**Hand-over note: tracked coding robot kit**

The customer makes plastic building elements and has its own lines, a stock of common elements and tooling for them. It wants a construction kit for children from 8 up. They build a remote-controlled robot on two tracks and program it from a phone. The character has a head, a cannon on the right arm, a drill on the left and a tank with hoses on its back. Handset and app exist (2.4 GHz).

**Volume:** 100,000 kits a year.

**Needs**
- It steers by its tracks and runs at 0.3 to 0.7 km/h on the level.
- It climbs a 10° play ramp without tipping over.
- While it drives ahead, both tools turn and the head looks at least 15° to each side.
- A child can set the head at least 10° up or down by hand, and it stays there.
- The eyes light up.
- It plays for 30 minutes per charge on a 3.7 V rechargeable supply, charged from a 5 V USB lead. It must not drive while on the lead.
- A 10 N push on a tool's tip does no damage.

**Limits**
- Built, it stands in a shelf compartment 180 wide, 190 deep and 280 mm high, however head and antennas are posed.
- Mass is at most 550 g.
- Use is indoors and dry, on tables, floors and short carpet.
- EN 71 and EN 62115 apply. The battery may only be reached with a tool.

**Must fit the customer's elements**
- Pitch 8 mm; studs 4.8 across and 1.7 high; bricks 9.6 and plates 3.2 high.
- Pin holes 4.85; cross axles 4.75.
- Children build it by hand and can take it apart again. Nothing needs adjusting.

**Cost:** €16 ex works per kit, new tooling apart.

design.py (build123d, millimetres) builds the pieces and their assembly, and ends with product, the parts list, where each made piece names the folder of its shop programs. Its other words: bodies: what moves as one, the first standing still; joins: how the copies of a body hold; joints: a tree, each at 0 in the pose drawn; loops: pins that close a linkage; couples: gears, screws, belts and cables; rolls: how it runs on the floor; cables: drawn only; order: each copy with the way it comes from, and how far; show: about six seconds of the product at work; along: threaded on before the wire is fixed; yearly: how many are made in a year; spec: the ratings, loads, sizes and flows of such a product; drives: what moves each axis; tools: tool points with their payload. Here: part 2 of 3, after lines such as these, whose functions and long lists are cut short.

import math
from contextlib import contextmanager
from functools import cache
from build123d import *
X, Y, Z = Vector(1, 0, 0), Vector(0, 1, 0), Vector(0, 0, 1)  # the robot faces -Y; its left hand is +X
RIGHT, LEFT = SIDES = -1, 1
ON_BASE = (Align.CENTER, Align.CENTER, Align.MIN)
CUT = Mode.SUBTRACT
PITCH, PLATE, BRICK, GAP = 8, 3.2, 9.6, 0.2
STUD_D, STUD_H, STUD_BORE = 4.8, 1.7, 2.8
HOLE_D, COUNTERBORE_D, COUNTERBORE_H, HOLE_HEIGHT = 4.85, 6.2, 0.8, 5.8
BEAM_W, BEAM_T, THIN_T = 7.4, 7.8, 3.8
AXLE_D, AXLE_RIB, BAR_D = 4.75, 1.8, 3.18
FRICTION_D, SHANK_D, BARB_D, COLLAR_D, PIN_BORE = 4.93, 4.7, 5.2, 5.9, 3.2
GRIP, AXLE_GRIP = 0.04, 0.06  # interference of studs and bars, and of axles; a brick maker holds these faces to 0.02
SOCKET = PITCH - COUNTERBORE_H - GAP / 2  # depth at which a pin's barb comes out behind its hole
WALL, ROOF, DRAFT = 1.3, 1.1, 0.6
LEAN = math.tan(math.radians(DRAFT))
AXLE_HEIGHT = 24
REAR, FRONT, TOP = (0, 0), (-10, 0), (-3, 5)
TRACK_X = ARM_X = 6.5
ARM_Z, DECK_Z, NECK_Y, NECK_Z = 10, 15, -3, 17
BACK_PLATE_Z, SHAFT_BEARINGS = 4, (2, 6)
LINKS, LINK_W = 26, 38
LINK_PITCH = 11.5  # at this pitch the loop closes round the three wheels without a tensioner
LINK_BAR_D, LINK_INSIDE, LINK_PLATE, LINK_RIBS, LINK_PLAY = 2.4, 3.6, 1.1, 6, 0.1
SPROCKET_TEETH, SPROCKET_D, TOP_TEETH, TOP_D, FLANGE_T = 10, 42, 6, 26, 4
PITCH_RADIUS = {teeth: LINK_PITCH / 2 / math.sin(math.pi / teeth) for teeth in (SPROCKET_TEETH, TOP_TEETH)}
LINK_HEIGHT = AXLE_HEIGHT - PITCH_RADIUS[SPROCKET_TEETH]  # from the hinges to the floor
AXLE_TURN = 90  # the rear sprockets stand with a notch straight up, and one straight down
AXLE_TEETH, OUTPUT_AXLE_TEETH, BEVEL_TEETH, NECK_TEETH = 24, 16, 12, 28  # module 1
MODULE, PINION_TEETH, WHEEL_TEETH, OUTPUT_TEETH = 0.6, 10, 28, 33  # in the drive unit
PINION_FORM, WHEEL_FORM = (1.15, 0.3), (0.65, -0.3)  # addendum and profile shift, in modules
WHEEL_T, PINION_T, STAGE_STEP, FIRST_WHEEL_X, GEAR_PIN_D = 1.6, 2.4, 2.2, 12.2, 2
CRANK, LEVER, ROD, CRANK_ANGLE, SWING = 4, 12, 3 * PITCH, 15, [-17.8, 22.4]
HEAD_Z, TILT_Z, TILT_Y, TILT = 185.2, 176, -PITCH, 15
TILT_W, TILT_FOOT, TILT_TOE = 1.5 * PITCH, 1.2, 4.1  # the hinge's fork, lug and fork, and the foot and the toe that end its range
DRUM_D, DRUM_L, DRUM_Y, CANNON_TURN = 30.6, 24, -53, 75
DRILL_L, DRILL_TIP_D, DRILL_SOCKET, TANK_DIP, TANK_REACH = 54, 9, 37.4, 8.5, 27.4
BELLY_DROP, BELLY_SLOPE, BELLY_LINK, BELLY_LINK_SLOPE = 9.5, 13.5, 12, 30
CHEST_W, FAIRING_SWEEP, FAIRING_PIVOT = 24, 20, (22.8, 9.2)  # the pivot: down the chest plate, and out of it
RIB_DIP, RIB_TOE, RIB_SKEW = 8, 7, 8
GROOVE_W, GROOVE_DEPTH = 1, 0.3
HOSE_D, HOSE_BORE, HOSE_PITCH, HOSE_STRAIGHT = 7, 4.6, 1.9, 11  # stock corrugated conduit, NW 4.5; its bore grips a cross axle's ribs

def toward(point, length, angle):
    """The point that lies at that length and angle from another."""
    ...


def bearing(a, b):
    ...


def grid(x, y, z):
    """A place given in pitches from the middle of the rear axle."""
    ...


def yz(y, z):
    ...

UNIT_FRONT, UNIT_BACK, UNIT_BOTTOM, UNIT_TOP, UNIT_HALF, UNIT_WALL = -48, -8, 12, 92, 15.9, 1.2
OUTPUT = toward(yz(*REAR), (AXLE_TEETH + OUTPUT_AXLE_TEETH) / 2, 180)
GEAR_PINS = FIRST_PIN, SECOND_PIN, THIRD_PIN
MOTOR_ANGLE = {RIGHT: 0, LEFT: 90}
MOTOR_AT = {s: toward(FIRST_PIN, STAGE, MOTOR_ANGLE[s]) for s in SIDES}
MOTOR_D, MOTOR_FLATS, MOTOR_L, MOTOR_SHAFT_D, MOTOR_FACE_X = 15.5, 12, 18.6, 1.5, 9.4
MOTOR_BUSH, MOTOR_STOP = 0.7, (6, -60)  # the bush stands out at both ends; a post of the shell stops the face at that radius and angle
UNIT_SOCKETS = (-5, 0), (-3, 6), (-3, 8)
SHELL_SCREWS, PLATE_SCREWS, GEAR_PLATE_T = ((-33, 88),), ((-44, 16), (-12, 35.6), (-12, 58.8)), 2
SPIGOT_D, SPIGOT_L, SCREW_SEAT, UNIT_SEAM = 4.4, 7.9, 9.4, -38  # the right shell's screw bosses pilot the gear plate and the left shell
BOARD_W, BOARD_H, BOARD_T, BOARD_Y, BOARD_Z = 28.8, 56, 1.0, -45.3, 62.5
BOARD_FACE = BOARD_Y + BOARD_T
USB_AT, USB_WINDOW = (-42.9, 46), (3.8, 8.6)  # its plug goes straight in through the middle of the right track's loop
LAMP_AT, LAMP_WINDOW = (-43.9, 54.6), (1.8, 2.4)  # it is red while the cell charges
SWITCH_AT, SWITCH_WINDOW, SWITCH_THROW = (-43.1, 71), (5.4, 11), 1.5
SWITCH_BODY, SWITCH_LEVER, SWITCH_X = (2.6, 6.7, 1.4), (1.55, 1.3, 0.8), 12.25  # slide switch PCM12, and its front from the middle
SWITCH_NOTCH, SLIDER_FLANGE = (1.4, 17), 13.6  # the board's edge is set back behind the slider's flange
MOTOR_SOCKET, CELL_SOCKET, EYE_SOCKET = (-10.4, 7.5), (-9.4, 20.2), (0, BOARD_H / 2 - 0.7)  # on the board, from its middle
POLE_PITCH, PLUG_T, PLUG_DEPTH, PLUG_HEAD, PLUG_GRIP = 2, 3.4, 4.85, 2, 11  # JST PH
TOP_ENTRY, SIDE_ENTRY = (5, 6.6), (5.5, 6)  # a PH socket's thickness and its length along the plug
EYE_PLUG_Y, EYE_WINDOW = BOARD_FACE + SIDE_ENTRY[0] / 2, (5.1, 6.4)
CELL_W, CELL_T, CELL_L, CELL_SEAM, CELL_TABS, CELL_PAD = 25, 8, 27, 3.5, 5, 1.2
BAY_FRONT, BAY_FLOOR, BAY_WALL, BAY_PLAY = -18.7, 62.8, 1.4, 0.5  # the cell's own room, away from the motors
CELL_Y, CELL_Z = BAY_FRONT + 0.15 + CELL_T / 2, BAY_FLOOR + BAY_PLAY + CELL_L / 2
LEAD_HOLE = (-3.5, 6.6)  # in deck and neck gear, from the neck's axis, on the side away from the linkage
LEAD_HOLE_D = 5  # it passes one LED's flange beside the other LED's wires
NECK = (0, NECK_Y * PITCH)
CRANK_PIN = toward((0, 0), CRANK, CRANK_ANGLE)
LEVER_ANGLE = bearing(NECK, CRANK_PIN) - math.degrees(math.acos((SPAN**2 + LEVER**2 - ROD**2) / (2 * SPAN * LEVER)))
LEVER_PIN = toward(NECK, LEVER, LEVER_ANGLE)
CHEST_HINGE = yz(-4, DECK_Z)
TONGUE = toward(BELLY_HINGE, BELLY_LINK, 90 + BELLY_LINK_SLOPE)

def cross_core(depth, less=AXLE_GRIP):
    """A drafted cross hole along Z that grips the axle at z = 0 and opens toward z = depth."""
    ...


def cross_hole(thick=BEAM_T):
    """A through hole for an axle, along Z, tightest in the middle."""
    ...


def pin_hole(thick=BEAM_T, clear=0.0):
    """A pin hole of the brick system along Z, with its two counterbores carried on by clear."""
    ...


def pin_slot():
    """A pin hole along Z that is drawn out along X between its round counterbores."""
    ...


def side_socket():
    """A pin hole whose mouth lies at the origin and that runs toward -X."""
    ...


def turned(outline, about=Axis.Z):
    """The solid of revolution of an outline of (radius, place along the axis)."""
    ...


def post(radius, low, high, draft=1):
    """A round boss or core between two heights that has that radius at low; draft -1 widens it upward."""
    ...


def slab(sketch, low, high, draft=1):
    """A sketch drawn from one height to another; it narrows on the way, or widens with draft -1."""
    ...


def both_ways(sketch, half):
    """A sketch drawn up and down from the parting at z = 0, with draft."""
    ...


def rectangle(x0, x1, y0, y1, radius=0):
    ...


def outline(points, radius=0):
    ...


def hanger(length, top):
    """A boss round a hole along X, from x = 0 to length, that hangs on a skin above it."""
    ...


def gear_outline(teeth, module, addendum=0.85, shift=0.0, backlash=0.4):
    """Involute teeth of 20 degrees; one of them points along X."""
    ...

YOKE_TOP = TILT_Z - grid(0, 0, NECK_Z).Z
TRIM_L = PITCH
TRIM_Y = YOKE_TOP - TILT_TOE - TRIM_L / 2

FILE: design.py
@cache
def make_neck_yoke():
    """Its forks end in a roof, on whose two sides the head's foot lies at the ends of its tilt."""
    half, slot, throat = (TILT_W - GAP) / 2, THIN_T / 2 + GAP, YOKE_TOP - TILT_TOE
    foot, cos = HEAD_Z - PLATE - TILT_FOOT - TILT_Z - 0.02, math.cos(math.radians(TILT))
    top, ridge = YOKE_TOP + foot * cos, (YOKE_TOP + foot / cos, 0)
    eave = toward(ridge, 3.2, 90 + TILT)  # below it, the front falls away from the chin
    with BuildSketch() as front:
        SlotCenterToCenter(2 * PITCH, BEAM_W)
        Polygon((-10.6, 2), (10.6, 2), (half, throat), (half, top), (-half, top), (-half, throat), align=None)
        add(rectangle(-slot, slot, throat, top + 1), mode=CUT)
    with BuildPart() as part:
        add(both_ways(front.sketch, BEAM_T / 2))
        with BuildSketch(Plane.YZ):
            Polygon((-5, -5), toward(ridge, 5, -90 - TILT), ridge, eave, toward(eave, PITCH, 180 - TILT), (-5, 5), align=None)
        extrude(amount=2 * PITCH, both=True, mode=Mode.INTERSECT)
        with GridLocations(PITCH, 0, 3, 1):
            add(pin_hole(), mode=CUT)
        add(slab(rectangle(-2.9, 2.9, 3.8, throat + 0.1), 0.4, PITCH, -1), mode=CUT)
        for s in SIDES:
            add(slab(outline([(s * 4.1, 4.4), (s * 8.2, 4.4), (s * 5.3, 10.4), (s * 4.1, 10.4)]), 0.4, PITCH, -1), mode=CUT)
        with Locations((0, TRIM_Y)):
            add(post((BAR_D - GRIP) / 2 + 4.4 * LEAN, -PITCH / 2, 0.4), mode=CUT)
        with Locations((0, YOKE_TOP)), PolarLocations(TILT_W / 2, 2):
            add(side_socket(), mode=CUT)
    return part.part


@cache
def make_neck_trim():
    with BuildPart() as part:
        with BuildSketch(Plane.XZ):
            Polygon((-2.7, 0), (2.7, 0), (2.6, 1.6), (1.3, 3), (-1.3, 3), (-2.6, 1.6), align=None)
        extrude(amount=TRIM_L / 2, both=True)
        with Locations((0, 0, -2.8)):
            Cylinder(BAR_D / 2, 2.8, align=ON_BASE)
    return part.part


@cache
def make_neck_cover():
    """Its middle peg grips the bore of a neck pin; the outer two have room and only keep it level."""
    with BuildSketch() as front:
        SlotCenterToCenter(2 * PITCH, BEAM_W)
    with BuildPart() as part:
        add(slab(front.sketch, 0, 3.6))
        with Locations((0, 0, 3.6)), GridLocations(PITCH, 0, 2, 1):
            Box(0.4, PITCH, 0.4, rotation=(0, 45, 0), mode=CUT)
        add(post(PIN_BORE / 2 + GRIP / 2 - 5 * LEAN, -5, 0, -1))
        with GridLocations(2 * PITCH, 0, 2, 1):
            add(post(PIN_BORE / 2 - GAP, -3, 0, -1))
    return part.part


# ---------------------------------------------------------------- panels and fairings: Z points out of the skin


PANEL_L, PANEL_EDGE = 7 * PITCH - GAP, (2 * PITCH, PITCH)  # its second row of holes, as (Y, Z)


def panel_side(wall=0.0, down=0.0):
    """End view of all that lies under the curved panel's skin, less that wall."""
    r, (y, z) = BEAM_W / 2, PANEL_EDGE
    with BuildSketch(Plane.YZ) as side:
        with BuildLine():
            ThreePointArc((wall - r + 0.1, 1.6 - 0.4 * wall), (4.6 + 0.5 * wall, 9 - 0.87 * wall), (y - 1, z + r - wall))
            Polyline((y - 1, z + r - wall), (y + r + down, z + r - wall), (y + r + down + 0.3, -r - down), (wall - r, -r - down), (wall - r + 0.1, 1.6 - 0.4 * wall))
        make_face()
    return side.sketch


@cache
def make_curved_panel():
    """Two make the shoulders and two the back."""
    half, z = PANEL_L / 2, PANEL_EDGE[1]
    with BuildPart() as bosses:
        for start in (-half, half + GAP / 2 - SOCKET):
            for row in ((0, 0), PANEL_EDGE):
                with Locations((start, *row)):
                    add(hanger(SOCKET - GAP / 2, 12 - row[1]))
        with GridLocations(4 * PITCH, 0, 2, 1):
            add(post(3.95, 0.1 - BEAM_W / 2, 9, -0.6 / DRAFT))
    with BuildPart() as room:
        extrude(panel_side(1.05, 1), amount=half + 1, both=True)
        add(bosses.part, mode=CUT)
    with BuildPart() as part:
        extrude(panel_side(), amount=half, both=True)
        add(room.part, mode=CUT)
        with GridLocations(4 * PITCH, 0, 2, 1):
            add(post(HOLE_D / 2 + 7 * LEAN, -4, 3), mode=CUT)
            add(post(2.95, 3, 12, -1), mode=CUT)
            add(post(COUNTERBORE_D / 2, -4, COUNTERBORE_H - 4), mode=CUT)
        with Locations(*[Pos(s * (half + GAP / 2), *row) * Rot(0, 0, 90 - 90 * s) for s in SIDES for row in ((0, 0), PANEL_EDGE)]):
            add(side_socket(), mode=CUT)
        with Locations((0, 13, z + BEAM_W / 2 + 0.4)):
            Box(36, 0.9, 0.9, rotation=(45, 0, 0), mode=CUT)
        with Locations((0, -GAP, 6)):
            Box(15, 0.9, 0.9, rotation=(75, 0, 0), mode=CUT)
    return part.part


DECK_BACK = PITCH / 2


@cache
def make_deck():
    """The shoulder deck, about the neck's axis: pin holes at its ends and front, upright ones for the frames, and the lead's hole."""
    half, front, back, top = PANEL_L / 2, GAP / 2 - PITCH / 2, DECK_BACK - NECK[1] - GAP / 2, BEAM_T / 2
    uprights = [(0, 0), *[(s * x, y) for s in SIDES for x, y in ((2.5 * PITCH, PITCH), (1.5 * PITCH, 3 * PITCH))]]
    slots = [(s * 2.5 * PITCH, 2 * PITCH) for s in SIDES]  # for each frame's rear pin; its front pin locates the deck
    sockets = [Pos(s * 3.5 * PITCH, 0) * Rot(0, 0, 90 - 90 * s) for s in SIDES] + [Pos(s * PITCH, -PITCH / 2) * Rot(0, 0, -90) for s in SIDES]
    with BuildPart() as part:
        add(slab(rectangle(-half, half, front, back, 1), -top, top))
        add(slab(rectangle(WALL - half, half - WALL, front + WALL, back - WALL), -top, top - WALL), mode=CUT)
        with Locations(*uprights, *slots):
            add(post(4.1, -top, top - 0.5, -1))
        add(slab(rectangle(-half, half, front, back, 1), -top, top), mode=Mode.INTERSECT)
        with Locations(*sockets), Locations((-SOCKET, 0)):
            add(hanger(SOCKET - 0.6, top - 0.5))
        with Locations(*uprights):
            add(pin_hole(), mode=CUT)
        with Locations(*slots):
            add(pin_slot(), rotation=(0, 0, 90), mode=CUT)
        with Locations(*sockets):
            add(side_socket(), mode=CUT)
        with Locations(LEAD_HOLE):
            add(post(LEAD_HOLE_D / 2, top - WALL, top, -1), mode=CUT)
        with Locations(*[(s * 13.5, 2 * PITCH, top + 0.3) for s in SIDES]), GridLocations(3.6, 0, 2, 1):
            Box(0.9, 6, 0.9, rotation=(0, 45, 0), mode=CUT)
    return part.part


def hull(rows, wall=0.0, full=0.6, roll=0.0):
    """A fairing's body along Y through rows (y, flat side, round side, height); its rim lies at z = 0.

    With wall, the room inside; with roll, the flat side is rounded too."""
    sections = []
    for y, x0, x1, height in rows:
        x0, x1, height, low = x0 + wall, x1 - 1.2 * wall, height - wall, -0.3 if wall else 0
        foot, crown, end = Vector(x0, y, low), Vector(x0 + (0.03 + roll) * height, y, height), Vector(x1, y, low)
        side = Edge.make_bezier(foot, (x0 + 0.02 * height, y, 0.6 * height), (x0 + 0.4 * roll * height, y, height), crown) if roll else Edge.make_line(foot, crown)
        curve = Edge.make_bezier(crown, (crown.X + full * (x1 - crown.X), y, height), (x1 - 0.08 * height, y, full * height), end)
        sections.append(Face(Wire([side, curve, Edge.make_line(end, foot)])))
    with BuildPart() as solid:
        loft(sections)
    return solid.part


def styling(skin, groove, dimple, low=0):
    """A groove (x, y, y) along a fairing and a dimple (x, y) beside it, which follow its skin."""
    with BuildPart() as marks:
        with BuildSketch(Plane.XY.offset(low)):
            with Locations((groove[0], (groove[1] + groove[2]) / 2)):
                SlotOverall(groove[2] - groove[1], GROOVE_W, rotation=90)
            with Locations(dimple):
                Ellipse(0.9, 1.2)
        extrude(amount=2 * PITCH)
        with Locations((0, 0, -GROOVE_DEPTH)):
            add(skin, mode=CUT)
    return marks.part


def between(y0, y1, top=30):
    """All between two places along Y, with draft."""
    return slab(rectangle(-40, 40, y0, y1), -1, top)


def other_hand(piece):
    with BuildPart() as part:
        add(piece)
        mirror(about=Plane.YZ, mode=Mode.REPLACE)
    return part.part


FIN = (-9, 0.6, 10.6, 9.2), (1, 0.4, 10.2, 7.9), (11, 0, 9.8, 6.6), (21, 0, 9.2, 5), (31, 0.2, 6.4, 2.8)
FIN_SOCKET, FIN_PINS, FIN_RIM = (4.6, PITCH / 2), (20, 28), Pos(0, 6) * Rot(10, 0, 0)


@cache
def make_fin_a():
    """A pointed skin that leans out over a short beam."""
    middle, skin = sum(FIN_PINS) / 2, FIN_RIM * hull(FIN, full=0.8, roll=0.3)
    with BuildPart() as room:
        add(FIN_RIM * hull(FIN, WALL, 0.8))
        add(slab(rectangle(2.2, 14, PITCH + 1.2, FIN_PINS[0] - 4.2), -1, 12), mode=Mode.INTERSECT)
    with BuildPart() as lobe:
        with BuildSketch(Plane.YZ):
            with Locations((middle, PITCH / 2)):
                SlotCenterToCenter(PITCH, BEAM_W)
        extrude(amount=PITCH)
        add(slab(rectangle(GAP / 2, BEAM_T - GAP / 2, 0, FIN_PINS[1] + 3.5), 6, -1), mode=Mode.INTERSECT)
        split(bisect_by=Plane(FIN_RIM), keep=Keep.BOTTOM)
    with BuildPart() as part:
        add(skin)
        add(styling(skin, (4, 4, 17), (8, 7), 3), mode=CUT)
        add(slab(outline([(-4, 0.4), (14, 0.4), (14, 24), (4, 37.2), (-4, 32)], 2.5), 0, 12), mode=Mode.INTERSECT)
        add(lobe.part)
        add(room.part, mode=CUT)
        add(slab(rectangle(1.6, 6.2, middle - 0.65, middle + 0.65), 0, 4.6), mode=CUT)
        with Locations(Plane((FIN_SOCKET[0], PITCH, FIN_SOCKET[1]), X, -Y), *[Plane((PITCH - GAP / 2, y, PITCH / 2), Y, -X) for y in FIN_PINS]):
            add(cross_core(PITCH), mode=CUT)
    return part.part


@cache
def make_fin_b():
    return other_hand(make_fin_a())


RIB = (-1.4, -3, 11.6, 9.6), (8.2, -3, 10.6, 9.6), (17.8, -3, 9, 8.6), (27.5, -3, 6.6, 6.6), (37, -3, 3.4, 3.6)


@cache
def make_rib_a():
    """The black fairing under each side of the chest; it leans in from the line of its socket."""
    skin = Rot(-RIB_SKEW, 0, 0) * hull(RIB, full=0.7)
    with BuildPart() as room:
        add(hull(RIB[:4], WALL, 0.7), rotation=(-RIB_SKEW, 0, 0))
        add(slab(rectangle(-9, 16, PITCH + 1.3, 26.6), -8, 12), mode=Mode.INTERSECT)
    with BuildPart() as part:
        add(skin)
        add(styling(skin, (3.4, 4, 24), (8, 4)), mode=CUT)
        add(slab(rectangle(-3.6, 16, 0.3, 36, 3), -8, 12), mode=Mode.INTERSECT)
        add(room.part, mode=CUT)
        add(slab(rectangle(-1.5, 0.9, 1.8, PITCH + 2), -3, 6.4), mode=CUT)
        with Locations(Plane((FIN_SOCKET[0], PITCH, FIN_SOCKET[1]), X, -Y)):
            add(cross_core(PITCH), mode=CUT)
    return part.part


@cache
def make_rib_b():
    return other_hand(make_rib_a())


BELLY = (-5, -11, 4.8, 19.4), (4.7, -11, 4.8, 19.2), (14.4, -10.4, 4.7, 18.2), (24, -9, 4.5, 16), (33.7, -6.4, 4.2, 12.2), (43.4, -1.4, 3.4, 5.4)
BELLY_HOLE, BELLY_FOOT = (-6.6, 1), (0.4, -PITCH / 2, PITCH)


@cache
def make_belly_fairing_a():
    """The origin lies at the lowest hole of the centre strip; a beam is pinned under its foot."""
    x, y, z = BELLY_FOOT
    sockets = [(0, k * PITCH) for k in (1, 2, 3)]
    with BuildPart() as room:
        add(hull(BELLY, WALL, 0.72))
        add(between(y + 1.4, 41.6), mode=Mode.INTERSECT)
        with Locations(*sockets, BELLY_HOLE):
            add(post(3.6, -1, 20, -1), mode=CUT)
        add(slab(rectangle(x - 3.6, 6, y, y + PITCH + 1), z - 3.6, 20, -1), mode=CUT)
    with BuildPart() as part:
        add(hull(BELLY, full=0.72))
        add(between(y + GAP / 2, 43.2), mode=Mode.INTERSECT)
        add(room.part, mode=CUT)
        with Locations(BELLY_HOLE):
            add(post(3.9, 15, 20))
            add(post(HOLE_D / 2 + 18 * LEAN, -1, 17), mode=CUT)
            add(post(2.9, 17, 20, -1), mode=CUT)
        with Locations(*[Plane((*at, PITCH), X, -Z) for at in sockets], Plane((x, y + PITCH, z), X, -Y)):
            add(cross_core(PITCH + 0.1), mode=CUT)
    return part.part


@cache
def make_belly_fairing_b():
    return other_hand(make_belly_fairing_a())


BREAST = (-13, -12, 15, 6.4), (-4, -12.4, 13.4, 6.6), (5, -12.6, 10.6, 6.4), (14, -12.8, 3.6, 5.2), (23, -13, -8, 2.8)
BREAST_PIN, BREAST_HOLE, BREAST_BOSS = -1.6, (8.8, -1.8), 2


@cache
def make_chest_fairing_a():
    """It turns on a pin along Y, under the skin; the eye that carries it lies at y = 0."""
    with BuildPart() as room:
        add(hull(BREAST, 1.2, 0.55, 0.5))
        add(between(-10.7, 19), mode=Mode.INTERSECT)
        with Locations(BREAST_HOLE):
            add(post(4.35, -1, PITCH, -1), mode=CUT)
    with BuildPart() as pivot:
        add([hull(BREAST, 0.6, 0.55, 0.5), slab(rectangle(-6, 6, -12, 0), -PITCH, 1)])
        with Locations(Pos(0, -PITCH / 2 - SOCKET, BREAST_PIN) * Rot(0, 0, 90)):
            add(hanger(SOCKET - COUNTERBORE_H, PITCH), mode=Mode.INTERSECT)
    with BuildPart() as part:
        add(hull(BREAST, full=0.55, roll=0.5))
        add(slab(rectangle(-14.4, 18, -12, 22, 4), -1, 12), mode=Mode.INTERSECT)
        add(room.part, mode=CUT)
        add(pivot.part)
        with Locations(Pos(0, -1.5 * PITCH, BREAST_PIN) * Rot(0, 0, -90)):
            add(side_socket(), mode=CUT)
        with Locations(BREAST_HOLE):
            add([post(4.1, 0, BREAST_BOSS), post(4.1 - (BEAM_T - BREAST_BOSS) * LEAN, BREAST_BOSS - BEAM_T, 0, -1)])
            with Locations((0, 0, BREAST_BOSS - BEAM_T / 2)):
                add(pin_hole(clear=5), mode=CUT)
        for x, z in ((-6, 6.7), (-3.5, 6.5)):
            with Locations((x, 0, z)):
                Box(0.9, 10, 0.9, rotation=(0, 45, 0), mode=CUT)
    return part.part


@cache
def make_chest_fairing_b():
    return other_hand(make_chest_fairing_a())


CHEST_SPAN, CHEST_SLOPE = math.dist(CHEST_HINGE, TONGUE), bearing(CHEST_HINGE, TONGUE)
CHEST_FACE, CHEST_RIM = ((-1, 4), (10.9, 14.4), (26.8, 17.9), (38, 17.7), (46.5, 4.6)), 4.2  # its ridge, as (Y, Z)


def chest_body(wall=0.0):
    """All under the chest plate's facets, less that wall."""
    half = CHEST_W / 2 - GAP / 2
    with BuildPart() as solid:
        add(slab(rectangle(wall - half, half - wall, 1.2 + wall, CHEST_SPAN - 0.4 - wall), CHEST_RIM, 20))
        for (a, b), top in zip(zip(CHEST_FACE, CHEST_FACE[1:]), (9, 7, 8.5, 9.5)):
            normal = Vector(0, a[1] - b[1], b[0] - a[0]).normalized()
            for x, facing in ((0, normal), *[(s * top, (normal + X * s * 0.8).normalized()) for s in SIDES]):
                split(bisect_by=Plane(Vector(x, *a) - facing * wall, z_dir=facing), keep=Keep.BOTTOM)
    return solid.part


@cache
def make_chest_plate():
    """Y runs from its hinge down to its tongue; an axle through it carries the two fairings."""
    with BuildPart() as room:
        add(chest_body(1.4))
        with Locations((-CHEST_W / 2, *FAIRING_PIVOT), (PITCH, *FAIRING_PIVOT)):
            add(hanger(CHEST_W / 2 - PITCH, 10), mode=CUT)
        for y in (0, CHEST_SPAN):
            add(slab(rectangle(-BEAM_T / 2, BEAM_T / 2, y - 3.8, y + 3.8), 0, 20, -1), mode=CUT)
    with BuildPart() as part:
        add(chest_body())
        add(room.part, mode=CUT)
        for y, way in ((0, 1), (CHEST_SPAN, -1)):
            with BuildSketch(Plane.YZ):
                with Locations((y, 0)):
                    Circle(BEAM_W / 2 - 0.1)
                    Polygon(*[(way * a, b) for a, b in ((0, 0), (3.6, 0), (3.7, 6.2), (1.6, 6.2), (-2.3, 2.7))][::way], align=None)
            extrude(amount=BEAM_T / 2, both=True)
        with Locations(Plane.YZ):
            add(cross_hole(), mode=CUT)
            with Locations((CHEST_SPAN, 0)):
                add(pin_hole(), mode=CUT)
        with Locations(*[Plane((s * (PITCH - GAP), *FAIRING_PIVOT), Y, X * s) for s in SIDES]):
            add(cross_core(PITCH), mode=CUT)
    return part.part


SHIELD_TOP = 9.4


def shield_side(wall=0.0):
    """All under the shield's skin, seen from the front."""
    with BuildSketch(Plane.YZ) as side:
        with BuildLine():
            TangentArc((12, SHIELD_TOP - wall), (34, -1 - 1.4 * wall), tangent=(1, 0))
            Polyline((34, -1 - 1.4 * wall), (34, -20), (-12, -20), (-12, SHIELD_TOP - wall), (12, SHIELD_TOP - wall))
        make_face()
    with BuildPart() as solid:
        extrude(side.sketch, amount=40, both=True)
    return solid.part


@cache
def make_arm_shield():
    """X runs to the rear and Y up from its lower pin."""
    plan = outline([(-12.6, 2), (19.4, 4.2), (16.6, 20), (10, 28.6), (-4, 28.6), (-9.4, 21), (-9.8, 10)], 2.5)
    with BuildPart() as part:
        add(slab(plan, 0, 12))
        add(shield_side(WALL), mode=CUT)
        add(post(4.1, 0, SHIELD_TOP - WALL / 2, -1))
        with Locations((0, 3 * PITCH)):
            add(post(4.1, 0, SHIELD_TOP, -1))
        add(shield_side(), mode=Mode.INTERSECT)
        with Locations((0, 3 * PITCH)):
            add(post(4.05, 3.4, BEAM_T))
        with Locations((0, 0, BEAM_T / 2), (0, 3 * PITCH, BEAM_T / 2)):
            add(pin_hole(clear=2), mode=CUT)
        for y, length in ((9, 18), (12, 11)):
            with Locations((4, y, SHIELD_TOP + 0.35)):
                Box(length, 0.9, 0.9, rotation=(45, 0, 0), mode=CUT)
    return part.part


# ---------------------------------------------------------------- drive unit: X is the robot's Y, Y its Z


def wheel_x(stage):
    """How far the outer face of a reduction gear lies from the unit's middle."""
    return FIRST_WHEEL_X - stage * STAGE_STEP


OUTPUT_SHOULDER, SLIDER_X = 11.8, UNIT_HALF - UNIT_WALL - GAP / 2
UNIT_WINDOWS = (USB_AT, USB_WINDOW), (LAMP_AT, LAMP_WINDOW), (SWITCH_AT, SWITCH_WINDOW)


def window(at, size):
    return rectangle(*[middle + s * length / 2 for middle, length in zip(at, size) for s in SIDES], 0.6)


def rib(y0, y1, z0, z1, tip, lead=0.4):
    """A rib that stands on a shell's floor, with a lead-in round its tip."""
    with BuildPart() as solid:
        add(slab(rectangle(y0, y1, z0, z1), UNIT_HALF - UNIT_WALL + 0.2, tip))
        chamfer(solid.faces().sort_by(Axis.Z)[0].edges(), lead)
    return solid.part


def mouth(radius, low, lead=0.4):
    """The lead-in of a hole that opens toward -Z at that height."""
    return turned([(0, low), (radius + lead, low), (radius - 0.1, low + lead + 0.1), (0, low + lead + 0.1)])


def screw_boss(side, low):
    """The boss of a screw, and the holes to cut in it: a spigot on the right shell goes into a socket in the left one."""
    r, root = SPIGOT_D / 2, UNIT_HALF - UNIT_WALL + 0.2
    if side == LEFT:
        return [post(3.3, low, root, -1)], [post(r + 0.12, low, SPIGOT_L + GAP), mouth(r + 0.12, low, 0.3), post(1.25, low, SCREW_SEAT), post(2.25, SCREW_SEAT, UNIT_HALF, -1)]
    spigot = turned([(0, low), (r, low), (r - 0.09, 0.5 - SPIGOT_L), (r - 0.6, -SPIGOT_L), (0, -SPIGOT_L)])
    return [post(3.3, low, root, -1), spigot], [post(0.92, -SPIGOT_L, 1.4), mouth(0.92, -SPIGOT_L, 0.2), post(1.9, 2.6, UNIT_HALF, -1)]

def shell(side):
    """Half of the case, open toward -Z; the left half takes the screws' heads, the right one shows switch, charging lamp and USB socket."""
    floor, inset, waist = UNIT_HALF - UNIT_WALL, UNIT_WALL, UNIT_HALF - BEAM_T / 2
    y0, y1, z0, z1 = UNIT_FRONT, UNIT_BACK, UNIT_BOTTOM, UNIT_TOP
    with BuildPart() as part:
        add(slab(rectangle(y0, y1, z0, z1, 2), 0, UNIT_HALF))
        add(slab(rectangle(y0 + inset, y1 - inset, z0 + inset, z1 - inset, 0.8), 0, floor), mode=CUT)
        # bearings of the gears, and sockets for the frames' pins
        for stage, at in enumerate(GEAR_PINS):
            with Locations(at):
                add(post(2.05, wheel_x(stage) + GAP, floor + 0.2, -1))
                add([post(GEAR_PIN_D / 2 + 0.09, wheel_x(stage), floor - 0.4), mouth(GEAR_PIN_D / 2 + 0.09, wheel_x(stage) + GAP)], mode=CUT)
        with Locations(OUTPUT):
            add(post(4.7, OUTPUT_SHOULDER + GAP, floor + 0.2, -1))
            add(post(3.46, OUTPUT_SHOULDER, UNIT_HALF), mode=CUT)
        with Locations(*[yz(*at) for at in UNIT_SOCKETS]):
            add(post(3.5, 2 * PITCH - SOCKET, floor + 0.2, -1))
            add(post(4.2, floor - 0.8, floor + 0.2, -1))
            add([post(HOLE_D / 2, waist, UNIT_HALF, -1), post(HOLE_D / 2 + LEAN * PITCH / 2, waist - PITCH / 2, waist)], mode=CUT)
            add(post(COUNTERBORE_D / 2, UNIT_HALF - COUNTERBORE_H, UNIT_HALF, -1), mode=CUT)
        # the board stands on a ledge and lies on three ribs of the front wall, and a rib at each of its ends keeps it there
        ledge, head = BOARD_Z - BOARD_H / 2 - 0.1, z1 - 2
        foot = ledge + 2.6
        add(rib(y0 + 0.3, BOARD_FACE + 0.6, ledge - 1.4, ledge, 10, 0.5))
        add([rib(y0 + 0.3, BOARD_Y - 0.02, z - 0.7, z + 0.7, GAP) for z in (foot, BOARD_Z - 2.5)])
        add(rib(y0 + 0.3, BOARD_Y - 0.02, head - 1.2, z1 - 0.3, GAP, 0.5))
        add(rib(BOARD_FACE + 0.12, BOARD_FACE + 1.7, foot - 0.7, foot + 0.7, 12.7, 0.5))
        add(rib(BOARD_FACE + 0.08, BOARD_FACE + 2.1, head - 1.2, z1 - 0.3, 7.5, 0.7))
        add([rib(y0 + 0.3, BOARD_FACE + 0.6, z - 0.7, z + 0.7, BOARD_W / 2 + 0.1, 0.1) for z in (foot, BOARD_Z - 2.5)])
        # the cell's bay: a floor, a front wall with gaps at the sockets, and a rib under each edge
        front, bottom = BAY_FRONT - BAY_WALL, BAY_FLOOR - BAY_WALL
        add([rib(front, y1 - 0.3, bottom, BAY_FLOOR, GAP, 0.3), rib(front, BAY_FRONT, bottom, 67, GAP, 0.3), rib(front, BAY_FRONT, 77.5, 82.5, GAP, 0.3)])
        add(slab(rectangle(CELL_Y - 0.6, CELL_Y + 0.6, CELL_Z - 11, CELL_Z + 11), floor + 0.2, CELL_W / 2 + BAY_PLAY))
        # a post stops this side's motor; a guard stops the other, and keeps its leads off the gears
        with Locations(toward(MOTOR_AT[side], MOTOR_STOP[0], MOTOR_ANGLE[side] - side * MOTOR_STOP[1])):
            add(post(0.9, MOTOR_FACE_X + GAP, floor + 0.2, -1))
        with Locations(Pos(MOTOR_AT[-side]) * Rot(0, 0, MOTOR_ANGLE[-side])):
            add(slab(rectangle(-1.9, -0.8, -8, 8), floor + 0.2, MOTOR_L + MOTOR_BUSH - MOTOR_FACE_X + GAP))
        for low, screws in ((0, SHELL_SCREWS), (GEAR_PLATE_T / 2, PLATE_SCREWS)):
            boss, holes = screw_boss(side, low)
            with Locations(*screws):
                add(boss)
                add(holes, mode=CUT)
        if side == RIGHT:
            add([slab(window(at, size), floor - 0.1, UNIT_HALF, -1) for at, size in UNIT_WINDOWS], mode=CUT)
        else:
            add(slab(window(SWITCH_AT, SWITCH_WINDOW), UNIT_HALF - 0.15, UNIT_HALF, -1), mode=CUT)
        with Locations((UNIT_SEAM, 61, UNIT_HALF + 0.1)):
            Box(0.6, 60, 0.6, rotation=(0, 45, 0), mode=CUT)
        with Locations((EYE_PLUG_Y, z1)):
            add(slab(rectangle(-EYE_WINDOW[0] / 2, EYE_WINDOW[0] / 2, -2, 1), 0, EYE_WINDOW[1] / 2), mode=CUT)
    return part.part


@cache
def make_left_shell():
    return shell(LEFT)


@cache
def make_right_shell():
    return other_hand(shell(RIGHT))


@cache
def make_switch_slider():
    """A ribbed knob with a fork for the switch's lever. Its flange laps the window all round, between the wall, at z = 0, and the board's edge."""
    wide, long = SWITCH_WINDOW[0] - 2 * GAP, SWITCH_WINDOW[1] - SWITCH_THROW - 2 * GAP
    top, back, fork = 2.2, -1.3, SWITCH_LEVER[1] / 2 + 0.05
    lever, reach = BOARD_FACE + SWITCH_BODY[2] / 2 - SWITCH_AT[0], SWITCH_X + GAP - SLIDER_X
    with BuildPart() as part:
        add(slab(rectangle(-wide / 2, wide / 2, -long / 2, long / 2, 0.5), 0, top))
        add(slab(rectangle(-3.4, 3.4, -SLIDER_FLANGE / 2, SLIDER_FLANGE / 2, 0.5), 0, back))
        add(slab(rectangle(lever - 0.55, 2, -2.4, 2.4), back, reach))
        add(slab(rectangle(lever - 0.6, lever + 0.6, -fork, fork), SWITCH_X + SWITCH_LEVER[0] + GAP - SLIDER_X, reach, -1), mode=CUT)
        with Locations((0, 0, top + 0.1)), GridLocations(0, 1.5, 1, 5):
            Box(wide, 0.6, 0.6, rotation=(45, 0, 0), mode=CUT)
    return part.part


def motor_section(more=0.0):
    """A flat-sided motor of size 030, with its flats square to X."""
    with BuildSketch() as section:
        Circle(MOTOR_D / 2 + more)
        Rectangle(MOTOR_FLATS + 2 * more, 2 * MOTOR_D, mode=Mode.INTERSECT)
    return section.sketch


@cache
def make_gear_plate():
    """It lies between the shells, and holds both motors, the three gear pins and the inner ends of the output gears."""
    half, seats = GEAR_PLATE_T / 2, [Pos(MOTOR_AT[s]) * Rot(0, 0, MOTOR_ANGLE[s]) for s in SIDES]
    y0, y1, z0 = UNIT_FRONT + UNIT_WALL + 0.3, UNIT_BACK - UNIT_WALL - 0.3, UNIT_BOTTOM + UNIT_WALL + 0.3
    top, r = BAY_FLOOR - BAY_WALL - 0.3, SPIGOT_D / 2 + 0.1
    with BuildSketch() as plan:
        add(outline([(y0, z0), (y1, z0), (y1, top), (-39, top), (-39, 36), (y0, 22)], 1))
        for (y, z), (wide, high) in zip(PLATE_SCREWS, ((-1, -1), (1, 0), (1, 1))):  # notches for the spigots, open to the edges
            add(rectangle(y - wide * r, y + wide * 9, z - (high or 1) * r, z + (high * 9 or r), r - 0.1), mode=CUT)
    with BuildPart() as part:
        extrude(plan.sketch, amount=half, both=True)
        with Locations(*seats):
            add(both_ways(motor_section(1.3), 2.9))
            add(slab(motor_section(-GRIP / 2), -3, 3, 0), mode=CUT)
        for stage, at in enumerate(GEAR_PINS):
            high = wheel_x(stage) - WHEEL_T - PINION_T - GAP
            with Locations(at):
                add(turned([(0.98, 0), (1.08, high), (2.05, high), (2.15, 0), (2.05, -high), (1.08, -high)]))
                add(turned([(0, -high), (1.08, -high), (0.98, 0), (1.08, high), (0, high)]), mode=CUT)
        with Locations(OUTPUT):
            Cylinder(3.4, 4.8)
            Cylinder(1.6, 4.8, mode=CUT)
    return part.part


@cache
def make_motor_pinion():
    with BuildPart() as part:
        extrude(gear_outline(PINION_TEETH, MODULE, *PINION_FORM), amount=PINION_T)
        Cylinder((MOTOR_SHAFT_D - 0.05) / 2, 2 * PINION_T, mode=CUT)
    return part.part


@cache
def make_reduction_gear():
    """The wheel lies above z = 0, the pinion below."""
    with BuildPart() as part:
        extrude(gear_outline(WHEEL_TEETH, MODULE, *WHEEL_FORM), amount=WHEEL_T)
        extrude(gear_outline(PINION_TEETH, MODULE, *PINION_FORM), amount=-PINION_T)
        Cylinder(GEAR_PIN_D / 2 + 0.06, 3 * PINION_T, mode=CUT)
    return part.part


@cache
def make_output_gear():
    """The origin is the unit's middle; its hub ends in the cross socket."""
    high = wheel_x(2) - WHEEL_T - 0.4
    with BuildPart() as part:
        extrude(Pos(0, 0, high) * gear_outline(OUTPUT_TEETH, MODULE, *WHEEL_FORM), amount=-2.1)
        add(turned([(0, 0.2), (1.5, 0.2), (1.5, 2.6), (3, 2.6), (3, high - 1), (3.75, high - 1), (3.68, OUTPUT_SHOULDER), (3.35, OUTPUT_SHOULDER),
                    (3.31, UNIT_HALF - 0.4), (2.95, UNIT_HALF), (0, UNIT_HALF)]))
        with Locations((0, 0, PITCH - GAP)):
            add(cross_core(PITCH + GAP), mode=CUT)
        add(post(0.8, 3.6, PITCH - GAP, -1), mode=CUT)
    return part.part


def board_outline():
    """Its corners in turn, with the notch at the switch."""
    edge, end, back = BOARD_W / 2, BOARD_H / 2, BOARD_W / 2 - SWITCH_NOTCH[0]
    low, high = (SWITCH_AT[1] - BOARD_Z + s * SWITCH_NOTCH[1] / 2 for s in SIDES)
    return [(edge, end), (-edge, end), (-edge, -end), (edge, -end), (edge, low - SWITCH_NOTCH[0]), (back, low), (back, high), (edge, high + SWITCH_NOTCH[0])]


@cache
def make_board():
    with BuildPart() as part:
        extrude(outline(board_outline(), 1), amount=BOARD_T)
    return part.part


# ---------------------------------------------------------------- bought parts

MOTOR_TAGS = (1.5, -5), (1.5, 5)


@cache
def make_motor():
    """The case lies behind z = 0, with two solder tags at its back."""
    with BuildPart() as part:
        extrude(motor_section(), amount=-MOTOR_L)
        with Locations((0, 0, -MOTOR_L - MOTOR_BUSH)):
            Cylinder(2.2, MOTOR_L + 2 * MOTOR_BUSH, align=ON_BASE)
            with Locations(*MOTOR_TAGS):
                Box(0.4, 1.4, 2)
        with Locations((0, 0, 1 - MOTOR_L)):
            Cylinder(MOTOR_SHAFT_D / 2 + 0.05, MOTOR_L, align=ON_BASE, mode=CUT)
            Cylinder(4.8, MOTOR_L - 2, align=ON_BASE, mode=CUT)
    return part.part


@cache
def make_motor_rotor():
    r, low = MOTOR_SHAFT_D / 2, 1.1 - MOTOR_L
    return turned([(0, low), (4.6, low), (4.6, -1.1), (r, -1.1), (r, 3.8), (0, 3.8)])


@cache
def make_gear_pin():
    """ISO 2338, 2 x 28."""
    r = GEAR_PIN_D / 2
    return turned([(0, 0), (r - 0.2, 0), (r, 0.2), (r, 27.8), (r - 0.2, 28), (0, 28)])


@cache
def make_screw():
    """Pan-head tapping screw 2.2 x 9.5."""
    return turned([(0, -9.5), (0.2, -9.5), (1.1, -7.7), (1.1, 0), (2.1, 0), (2.1, 1.1), (1.4, 1.8), (0, 1.8)])


@cache
def make_cell():
    """Pouch cell of size 802525, which is 27 long with its protection circuit on the seam at the top, where the leads leave."""
    with BuildPart() as part:
        Box(CELL_W, CELL_T, CELL_L)
        fillet(part.edges().filter_by(Axis.Z), 1.5)
        with Locations((0, -CELL_T / 2, CELL_L / 2)):
            Box(CELL_W, CELL_T, 2 * CELL_SEAM, mode=CUT)
    return part.part


@cache
def make_cell_pad():
    """It stops the cell from rattling, and gives when the pouch swells."""
    with BuildPart() as part:
        Box(20, CELL_PAD, 20)
    return part.part


def plug_section(poles, less=0.0):
    """What goes into a JST PH socket: the housing, and its key along one side."""
    long = POLE_PITCH * (poles - 1)
    with BuildSketch() as section:
        Rectangle(long + 3 - less, PLUG_T - less)
        with Locations((0, PLUG_T / 2)):
            Rectangle(long, 0.8)
    return section.sketch


@cache
def ph_socket(poles, thick, long):
    """A surface-mount JST PH socket; its mouth lies at z = 0, and its pins are left out"""
    with BuildPart() as part:
        with BuildSketch():
            Rectangle(POLE_PITCH * (poles - 1) + 5.95, thick)
        extrude(amount=-long)
        extrude(plug_section(poles, GRIP), amount=-PLUG_DEPTH, mode=CUT)
    return part.part


@cache
def ph_plug(poles, head):
    """A JST PH plug, whose head stands above its socket's mouth at z = 0."""
    with BuildPart() as part:
        extrude(plug_section(poles), amount=-PLUG_DEPTH)
        Box(POLE_PITCH * (poles - 1) + 3.8, 4.5, head, align=ON_BASE)
    return part.part


def make_motor_socket():
    return ph_socket(4, *TOP_ENTRY)


def make_motor_plug():
    return ph_plug(4, PLUG_HEAD)


def make_cell_socket():
    return ph_socket(2, *TOP_ENTRY)


def make_cell_plug():
    return ph_plug(2, PLUG_HEAD)


def make_eye_socket():
    return ph_socket(2, *SIDE_ENTRY)


def make_eye_plug():
    return ph_plug(2, PLUG_GRIP)


@cache
def make_switch():
    """Slide switch PCM12: it stands on z = 0, with its front at x = 0."""
    (deep, long, high), (_, wide, thick) = SWITCH_BODY, SWITCH_LEVER
    with BuildPart() as part:
        with Locations((-deep / 2, 0, high / 2)):
            Box(deep, long, high)
        with Locations((0, 0, high / 2)):
            Box(2.1, wide + SWITCH_THROW, thick + 0.1, mode=CUT)
    return part.part


@cache
def make_switch_lever():
    out, wide, thick = SWITCH_LEVER
    with BuildPart() as part:
        with Locations(((out - 1) / 2, 0, SWITCH_BODY[2] / 2)):
            Box(out + 1, wide, thick)
    return part.part


@cache
def make_led():
    with BuildPart() as part:
        add(turned([(0, 0), (1.9, 0), (1.9, 1), (1.5, 1), (1.5, 3.7), (0, 3.7)]))
        with Locations((0, 0, 3.7)):
            Sphere(1.48)
        with Locations((-1.25, 0, -2), (1.25, 0, -2)):
            Box(0.5, 0.5, 4)
    return part.part


TANK = toward(yz(0, 8), TANK_REACH, -TANK_DIP)
TANK_END = BRICK + DRUM_L
LAMP = grid(RIGHT * 9.5, -6, 11)
LAMP_BACK = LAMP + Y * (PITCH / 2 + 2 * BRICK)
HOSE_END = {RIGHT: LAMP_BACK + Y * (STUD_H + GAP), LEFT: grid(7.5, -1.5, 9) + Y * GAP}
HOSE_BOW = {RIGHT: (28, 15), LEFT: (31, 9)}  # how far each hose holds its course from the tank and from the arm


def hose(side):
    """Corrugated hose; each end is straight where it goes over its axle."""
    start, end, (out, back) = Vector(side * TANK_END, *TANK), HOSE_END[side], HOSE_BOW[side]
    a, b = start + X * side * HOSE_STRAIGHT, end + Y * HOSE_STRAIGHT
    path = Wire([Edge.make_line(start, a), Edge.make_bezier(a, a + X * side * out, b + Y * back, b), Edge.make_line(b, end)])
    ribs = round(path.length / HOSE_PITCH)

    def ring(share, radius):
        way = path.tangent_at(share)
        return Wire.make_circle(radius, Plane(path.position_at(share), Z.cross(way), way))

    outside = [ring((k + part) / ribs, r) for k in range(ribs) for part, r in ((0, HOSE_D / 2 - 0.55), (0.35, HOSE_D / 2), (0.65, HOSE_D / 2))]
    outside.append(ring(1, HOSE_D / 2 - 0.55))
    inside = [ring(k / ribs, HOSE_BORE / 2) for k in range(ribs + 1)]
    walls = [face for rings in (outside, inside) for face in Shell.make_loft(rings, ruled=True).faces()]
    with BuildPart() as part:
        add(Solid(Shell([*walls, *[Face(outside[k], [inside[k]]) for k in (0, -1)]])).fix(), clean=False)
    return part.part


@cache
def make_right_hose():
    return hose(RIGHT)


@cache
def make_left_hose():
    return hose(LEFT)


# ---------------------------------------------------------------- the building manual

HAND = {RIGHT: "right", LEFT: "left"}
PLACES, BODY, JOINS, ORDER, JOINTS, COUPLES = {}, {}, [], [], [], []
OPEN = [ORDER]  # the lists of steps that are being written: the robot's, then those of groups
TRAVEL = 40


def listed(vector):
    return [round(v, 4) for v in vector]


def slant(angle):
    """A direction in the side view, from the rear upward."""
    return Vector(0, *toward((0, 0), 1, angle))


def level(angle):
    """A direction in the plan."""
    return Vector(*toward((0, 0), 1, angle), 0)


def lying(point, x, y=None):
    """A place by the piece's X and Y."""
    return Location(Plane(point, x, x.cross(y or (Z.cross(x) if abs(x.Z) < 0.9 else X))))


def standing(point, z, x):
    """A place by the piece's Z and X."""
    return Location(Plane(point, x, z))


def coming(way, travel):
    """A direction, a list of straight moves, or a word for what is bent into place."""
    if isinstance(way, Vector):
        return {"from": listed(way), "travel": travel}
    if isinstance(way, list):
        return {"path": [listed(move) for move in way]}
    return {"in_place": way} if way else {}


def fasten(copy, *others, join="press"):
    JOINS.extend([copy, other, join] for other in others)


def put(name, place, way=None, *on, body=None, join="press", travel=TRAVEL):
    """One step: a new copy comes from that way and is pushed onto others, to whose body it then belongs."""
    PLACES.setdefault(name, []).append(place)
    copy = f"{name}-{len(PLACES[name])}"
    BODY[copy] = body or (BODY[on[0]] if on else "frame")
    fasten(copy, *on, join=join)
    OPEN[-1].append({"put": [copy], **coming(way, travel)})
    return copy


def plug(name, collar, way, *hosts, key=None):
    """A pin that goes in with its +X end."""
    return put(name, lying(collar, -way, key), way, *hosts)


def peg(name, collar, way, *hosts, key=None):
    """A pin whose +X end is left standing."""
    return put(name, lying(collar, way, key), way, *hosts)


@contextmanager
def group(name, way, travel=TRAVEL):
    """What is built aside, and then goes on as one."""
    OPEN.append([])
    yield
    ORDER.append({"group": name, "steps": OPEN.pop()})
    OPEN[-1].append({"put": ["@" + name], **coming(way, travel)})


def hinge(name, point, axis, on="frame", **more):
    """A joint, and the body of the same name that it moves."""
    JOINTS.append({"name": name, "type": "hinge", "on": on, "moves": name, "at": listed(point), "axis": listed(axis), **more})
    return name


def mesh(follower, driver, ratio):
    COUPLES.append({"follows": BODY[follower], "drive": BODY[driver], "ratio": ratio, "between": [follower, driver]})


def in_mesh(centre, turn, teeth, other, other_teeth):
    """How a spur gear stands that meshes with one which stands at turn."""
    line = bearing(centre, other)
    return line + 180 - (turn - line) * teeth / other_teeth + 180 / other_teeth


def hinge_line(step):
    """Hinges that lie so far apart, once round the pitch circles of the three wheels from under the rear axle."""
    wheels = [(yz(*at), PITCH_RADIUS[teeth]) for at, teeth in ((REAR, SPROCKET_TEETH), (TOP, TOP_TEETH), (FRONT, SPROCKET_TEETH))]
    rim = []
    for angle in range(-90, 360):
        centre, r = max(wheels, key=lambda wheel: Vector(0, *wheel[0]).dot(slant(angle)) + wheel[1])
        rim.append(complex(*toward(centre, r, angle)))
    points = [complex(0, LINK_HEIGHT)]
    for a, b in zip([points[0], *rim[1:]], rim[1:]):
        while abs(b - points[-1]) > step and len(points) <= LINKS:
            way = (b - a) / abs(b - a)
            last = (points[-1] - a) / way
            points.append(a + way * (last.real + math.sqrt(step**2 - last.imag**2)))
    return [(p.real, p.imag) for p in points]


def closed_track():
    """The loop closes within the play of the links' clips."""
    short, long = LINK_PITCH - LINK_PLAY, LINK_PITCH + LINK_PLAY
    while long - short > 1e-6:
        step = (short + long) / 2
        short, long = (short, step) if hinge_line(step)[-1][0] > 0 else (step, long)
    return hinge_line(step)


def wheel_turn(wheel, way):
    """How a wheel stands that has a notch at the hinge which lies furthest that way."""
    return bearing(yz(*wheel), max(HINGES, key=lambda point: Vector(0, *point).dot(way)))


HINGES = closed_track()
FRONT_TURN, TOP_TURN = wheel_turn(FRONT, -Y), wheel_turn(TOP, Z)


# The drive unit, which comes closed in the kit

OUTPUT_TURN = in_mesh(yz(*REAR), AXLE_TURN, AXLE_TEETH, OUTPUT, OUTPUT_AXLE_TEETH)
OUTPUT_GEAR, MOTORS, SHELLS = {}, {}, {}


def gear_train(s, plate):
    out, hand = X * s, HAND[s]

    def place(x, centre, turn):
        return standing(Vector(s * x, *centre), out, slant(turn))

    with group(f"{hand} motor", out):
        case = put("Motor", place(MOTOR_FACE_X, MOTOR_AT[s], MOTOR_ANGLE[s]))
        rotor = put("Motor rotor", place(MOTOR_FACE_X, MOTOR_AT[s], 0), body=hinge(f"{hand} rotor", Vector(0, *MOTOR_AT[s]), X))
        OPEN[-1][:] = [{"put": [case, rotor]}]
    fasten(case, plate)
    MOTORS[s] = [case, rotor]
    centre, turn, teeth = OUTPUT, OUTPUT_TURN, OUTPUT_TEETH
    last = OUTPUT_GEAR[s] = put("White output gear", place(0, centre, turn), out, body=hinge(f"{hand} output", Vector(0, *OUTPUT), X))
    for stage in (2, 1, 0):
        turn, centre = in_mesh(centre, turn, teeth, GEAR_PINS[stage], PINION_TEETH), GEAR_PINS[stage]
        body = hinge(f"{hand} stage {stage + 1}", Vector(0, *centre), X)
        gear = put("White reduction gear", place(wheel_x(stage) - WHEEL_T, centre, turn), out, body=body)
        mesh(gear, last, -teeth / PINION_TEETH)
        last, teeth = gear, WHEEL_TEETH
    turn = in_mesh(centre, turn, teeth, MOTOR_AT[s], PINION_TEETH)
    mesh(put("White motor pinion", place(MOTOR_FACE_X + 0.9, MOTOR_AT[s], turn), out, rotor), last, -teeth / PINION_TEETH)


def on_board(x, y, above=0):
    return Vector(-x, BOARD_FACE + above, BOARD_Z + y)


SOCKETS = {
    "Motor": standing(on_board(*MOTOR_SOCKET, TOP_ENTRY[1]), Y, Z),
    "Cell": standing(on_board(*CELL_SOCKET, TOP_ENTRY[1]), Y, -X),
    "Eye": standing(on_board(*EYE_SOCKET, SIDE_ENTRY[0] / 2), Z, X),
}


def drive_unit():
    """The board goes in with its switch in the slider's fork; motors and cell are plugged to it while the case is open."""
    plate = put("White gear plate", lying(Vector(), Y, Z))
    for centre in GEAR_PINS:
        put("Gear pin", standing(Vector(-14, *centre), X, Y), X, plate)
    for s in SIDES:
        gear_train(s, plate)
    SHELLS[RIGHT] = put("Grey right shell", lying(Vector(), -Y, Z), -X)
    switch_at, off = standing(on_board(SWITCH_X, SWITCH_AT[1] - BOARD_Z), Y, -X), -Z * SWITCH_THROW / 2
    JOINTS.append({"name": "power switch", "type": "slide", "on": "frame", "moves": "power switch", "at": listed(switch_at.position), "axis": listed(Z),
                   "range": [0, SWITCH_THROW], "holds_by": ["Switch-1", "Switch lever-1"]})
    put("Grey switch slider", standing(Vector(-SLIDER_X, *SWITCH_AT) + off, -X, Y), X, body="power switch")
    with group("board", X):
        board = put("Board", standing(Vector(0, BOARD_Y, BOARD_Z), Y, -X))
        switch = [put("Switch", switch_at, None, board, join="solder"), put("Switch lever", Pos(off) * switch_at, body="power switch")]
        OPEN[-1][1:] = [{"put": switch, **coming(Y, TRAVEL)}]
        sockets = {name: put(f"{name} socket", place, Y, board, join="solder") for name, place in SOCKETS.items()}
    with group("cell", X):
        cell = put("Cell", Pos(0, CELL_Y, CELL_Z))
        put("Cell pad", Pos(0, CELL_Y + (CELL_T + CELL_PAD) / 2, CELL_Z), Y, cell, join="glue")
    for name in ("Motor", "Cell"):
        put(f"{name} plug", SOCKETS[name], [Y * (PLUG_DEPTH + GAP), X * TRAVEL], sockets[name])
    SHELLS[LEFT] = put("Grey left shell", lying(Vector(), Y, Z), X)
    for centre in (*SHELL_SCREWS, *PLATE_SCREWS):
        put("Screw", standing(Vector(SCREW_SEAT, *centre), X, Y), X)
    # The builder's first step: the eyes' lead is plugged in, and its LEDs are threaded up through the pieces that follow
    put("Eye plug", SOCKETS["Eye"], Z, sockets["Eye"])


# The torso: two side frames on the unit, and between them the shafts that work the tools and the head


def side_frame(s):
    """Returns the pieces that later steps build on."""
    out, hand = X * s, HAND[s]

    def at(x, y, z):
        return grid(s * x, y, z)

    part = {}
    with group(f"{hand} frame", out):
        frame = part["frame"] = put("Black frame 5x7", lying(at(2.5, 0, 8), Z, -Y))
        part["top bearing"] = plug("Blue long pin", at(3, 0, 12), out, frame)
        part["unit"] = [plug("Blue long pin", at(3, -3, 8), out, frame)]
        part["spine"] = put("Black beam 6", lying(at(3.5, 0, 7), Z, Y), out, peg("Black pin", at(3, 0, 9), out, frame), part["top bearing"])
        part["strut"] = put("Black beam 5", lying(at(3.5, -2, 8), Z, Y), out, peg("Black pin", at(3, -2, 8), out, frame))
        flank = put("Orange beam 11", lying(at(3.5, -3, 4), Z, Y), out, peg("Black pin", at(3, -3, 14), out, frame), part["unit"][0])
        part["unit"].append(peg("Blue long pin", at(3, -3, 6), -out, flank))
        put("Black beam 4", lying(at(2.5, -3, 4), Z, Y), -out, peg("Tan pin", at(3, -3, 4), -out, flank), part["unit"][1])
        rear = put("Black beam 8", lying(at(2.5, 0, 0), Z, Y), -out, peg("Tan pin", at(3, 0, 7), -out, part["spine"]))
        part["back"] = {z: peg("Tan pin", at(2, 0, z), -out, rear) for z in SHAFT_BEARINGS}
        tie = peg("Tan pin", at(2, 0, BACK_PLATE_Z), -out, rear)
        part["post"] = put("Black holed brick 1x2", standing(at(1.5, 0, BACK_PLATE_Z) + Y * HOLE_HEIGHT, -Y, Z), -out, tie)
        part["neck bearing"] = peg("Blue long pin", at(3, NECK_Y, 11), -out, flank)
        part["tank"] = put("Black eye pin", standing(at(1.5, 0, 8), slant(-TANK_DIP), out), -out, frame)
        part["belly"] = put("Black beam 4", lying(at(1.5, -4, 10), slant(180 + BELLY_DROP), slant(90 + BELLY_DROP)), -out, peg("Black pin", at(2, -4, 10), -out, frame))

        key = slant(TOP_TURN)
        top = put("Grey stop axle 5", lying(at(2, *TOP), out, key), -out, body=hinge(f"{hand} top wheel", at(TRACK_X, *TOP), X), travel=50)
        for x in (4.5, 5.5):
            put("Grey bush", lying(at(x, *TOP), out, key), out, top)
        put("Slate top wheel", standing(at(TRACK_X, *TOP), out, key), out, top)

        key, body = slant(AXLE_TURN), hinge(f"{hand} drive", at(TRACK_X, *REAR), X)
        axle = part["axle"] = put("Tan axle 8" if s == RIGHT else "Tan axle 6", lying(at(7, *REAR), -out, key), out, body=body, travel=70)
        part["gear"] = put("Slate gear 24", standing(at(3.5, *REAR), out, key), out, axle)
        put("Black bush", lying(at(1.5, *REAR), out, key), -out, axle)
        if s == RIGHT:
            part["take-off"] = put("Tan bevel gear", standing(at(0, *REAR), -out, key), -out, axle)
            put("Grey bush", lying(at(0, *REAR), out, key), -out, axle)

        body = hinge(f"{hand} half shaft", at(0, 0, ARM_Z), X)
        half = part["half shaft"] = put("Grey axle 5.5", lying(at(0.5, 0, ARM_Z), out, Y), out, body=body, travel=50)
        put("Black bush", lying(at(1.5, 0, ARM_Z), out, Y), -out, half)
        part["inner bevel"] = put("Black bevel gear", standing(at(0, 0, ARM_Z), -out, Y), -out, half)
        put("Black bush", lying(at(4.5, 0, ARM_Z), out, Y), out, half)
        put("Grey half bush", lying(at(5.25, 0, ARM_Z), out, Y), out, half)
    fasten(SHELLS[s], *part["unit"])
    return part


def upright_shaft():
    """Its three bearings are pinned to both side frames. It takes its drive from the right axle"""
    key, (low, high) = level(CRANK_ANGLE), SHAFT_BEARINGS
    with group("upright shaft", X, 60):
        axle = put("Grey axle 12.5", lying(grid(0, 0, 0.5), Z, key), body=hinge("upright shaft", grid(0, 0, 0), Z))
        blocks = {low: put("Black bearing connector", Pos(grid(0, 0, low)), -Z)}
        put("Black half bush", lying(grid(0, 0, low - 0.75), Z, key), -Z, axle)
        foot = put("Black bevel gear", standing(grid(0, 0, 0), -Z, key), -Z, axle)
        blocks[high] = put("Black bearing connector", Pos(grid(0, 0, high)), Z, travel=70)
        for z in (high + 0.75, ARM_Z - 1.25):
            put("Grey half bush", lying(grid(0, 0, z), Z, key), Z, axle, travel=70)
        top = put("Black bevel gear", standing(grid(0, 0, ARM_Z), Z, key), Z, axle)
        top_block = put("Black bearing connector", Pos(grid(0, 0, 12)), Z)
        put("Black crank", lying(grid(0, 0, 13), Z, key), Z, axle)
    return blocks, top_block, foot, top


def neck_shaft():
    """Crank, link and lever swing the head while the right track runs"""
    body = hinge("head swing", grid(0, NECK_Y, DECK_Z), Z, range=SWING)
    with group("neck shaft", X, 60):
        bearing_block = put("Black bearing connector", Pos(grid(0, NECK_Y, 11)))
        axle = put("Black axle 6", lying(grid(0, NECK_Y, 10.5), Z, X), Z, body=body)
        put("Black bush", lying(grid(0, NECK_Y, 12), Z, X), Z, axle, travel=50)
        lever = put("Black lever", standing(grid(0, NECK_Y, 13), Z, level(LEVER_ANGLE)), Z, axle)
        put("Black bush", lying(grid(0, NECK_Y, 14), Z, X), Z, axle)
        put("Grey smooth pin", lying(Vector(*LEVER_PIN, grid(0, 0, 13.5).Z), Z), Z, lever, join="snap")
    crank_pin = Vector(*CRANK_PIN, grid(0, 0, 14).Z)
    put("Black beam 4", standing(crank_pin, Z, level(bearing(CRANK_PIN, LEVER_PIN))), Z, body=hinge("head link", crank_pin, Z, on="upright shaft"))
    return bearing_block, axle


def torso():
    side = {RIGHT: side_frame(RIGHT)}
    bearings, top_bearing, foot, top = upright_shaft()
    neck_bearing, neck_axle = neck_shaft()
    side[LEFT] = side_frame(LEFT)
    mesh(foot, side[RIGHT]["take-off"], 1)
    put("Black plate 4x6", standing(grid(0, 0, BACK_PLATE_Z) + Y * (HOLE_HEIGHT + PLATE), -Y, X), Y, *[side[s]["post"] for s in SIDES])
    pins = []
    for s, part in side.items():
        for z, block in bearings.items():
            fasten(block, part["back"][z])
        fasten(top_bearing, part["top bearing"])
        fasten(neck_bearing, part["neck bearing"])
        mesh(part["inner bevel"], top, s)
        pins += [peg("Black pin", grid(s * 2.5, y, DECK_Z - 0.5), Z, part["frame"]) for y in (-1, -2)]
    deck = put("White deck", Pos(grid(0, NECK_Y, DECK_Z)), Z, *pins)
    return side, deck, neck_axle


# The chassis, with the last gear stage and the sprockets

RAIL_Z = AXLE_HEIGHT - HOLE_HEIGHT


def rails(s, part):
    out, hand = X * s, HAND[s]

    def at(x, y):
        return grid(s * x, y, 0)

    key = slant(OUTPUT_TURN)
    axle = put("Black axle 3", lying(Vector(s * PITCH, *OUTPUT), out, key), out, OUTPUT_GEAR[s])
    put("Black bush", lying(Vector(s * 2.5 * PITCH, *OUTPUT), out, key), out, axle)
    mesh(put("Slate gear 16", standing(Vector(s * 3.5 * PITCH, *OUTPUT), out, key), out, axle), part["gear"], -AXLE_TEETH / OUTPUT_AXLE_TEETH)
    with group(f"{hand} rail", out):
        outer = put("Slate rail brick 1x11", standing(at(4.5, -5) - Z * HOLE_HEIGHT, Z, Y))
        key = slant(FRONT_TURN)
        axle = put("Tan stop axle 3", lying(at(4, FRONT[0]), out, key), -out, body=hinge(f"{hand} front wheel", at(TRACK_X, FRONT[0]), X))
        tie = peg("Blue long pin", at(4, -6), -out, outer)
        inner = put("Slate rail brick 1x6", standing(at(3.5, -7.5) - Z * HOLE_HEIGHT, Z, Y), -out, tie, peg("Black pin", at(4, -9), -out, outer))
        into_unit = peg("Blue long pin", at(3, -5), -out, inner)
        put("Black beam 2", lying(at(2.5, -6), Y, Z), -out, tie, into_unit)
        pins = [plug(name, at(5, y), out, outer) for name, y in (("Tan short pin", -5), ("Blue short pin", -4))]
        put("Black thin beam 4", lying(at(5.25, -5), Y, Z), out, *pins)
        for name, x, y, along in (("Slate tile 2x2", 4, -9.5, X), ("Slate tile 2x2", 4, -5.5, X), ("Slate plate 1x2", 4, -8, X)):
            put(name, standing(at(x, y) + Z * (BRICK - HOLE_HEIGHT), Z, along), Z, inner, outer)
        put("Slate tile 1x4", standing(at(4.5, -2.5) + Z * (BRICK - HOLE_HEIGHT), Z, Y), Z, outer)
        put("Slate bush", lying(at(5.5, FRONT[0]), out, key), out, axle)
        put("Slate sprocket", standing(at(TRACK_X, FRONT[0]), out, key), out, axle)
    fasten(into_unit, SHELLS[s])
    put("Slate bush", lying(at(5.5, REAR[0]), out, slant(AXLE_TURN)), out, part["axle"])
    part["sprocket"] = put("Slate sprocket", standing(at(TRACK_X, REAR[0]), out, slant(AXLE_TURN)), out, part["axle"])
    return inner, outer


def chassis(side):
    bricks = [brick for s in SIDES for brick in rails(s, side[s])]
    floor = put("Slate plate 2x10", Pos(0, -7.5 * PITCH, RAIL_Z - PLATE), -Z, *bricks)
    places = [standing(Vector(x * PITCH, -8 * PITCH, RAIL_Z), Z, -Y) for x in (-2, 0, 2)]
    bows = [put("Slate overhang brick", place, Z, floor) for place in places]
    member = put("Slate plate 1x10", Pos(0, -7 * PITCH, RAIL_Z + BRICK), Z, *bricks, *bows)
    for place, bow in zip(places, bows):
        put("White deck slope", Pos(0, 0, BRICK) * place, Z, bow, member)


def track(s):
    """The links snap together round the three wheels, hinge on each other and travel with them."""
    links = []
    for a, b in zip(HINGES, HINGES[1:]):
        links.append(put("Track link", lying(Vector(s * TRACK_X * PITCH, *a), X, slant(bearing(a, b))), "wound", *links[-1:], join="linked"))
    fasten(links[0], links[-1], join="linked")
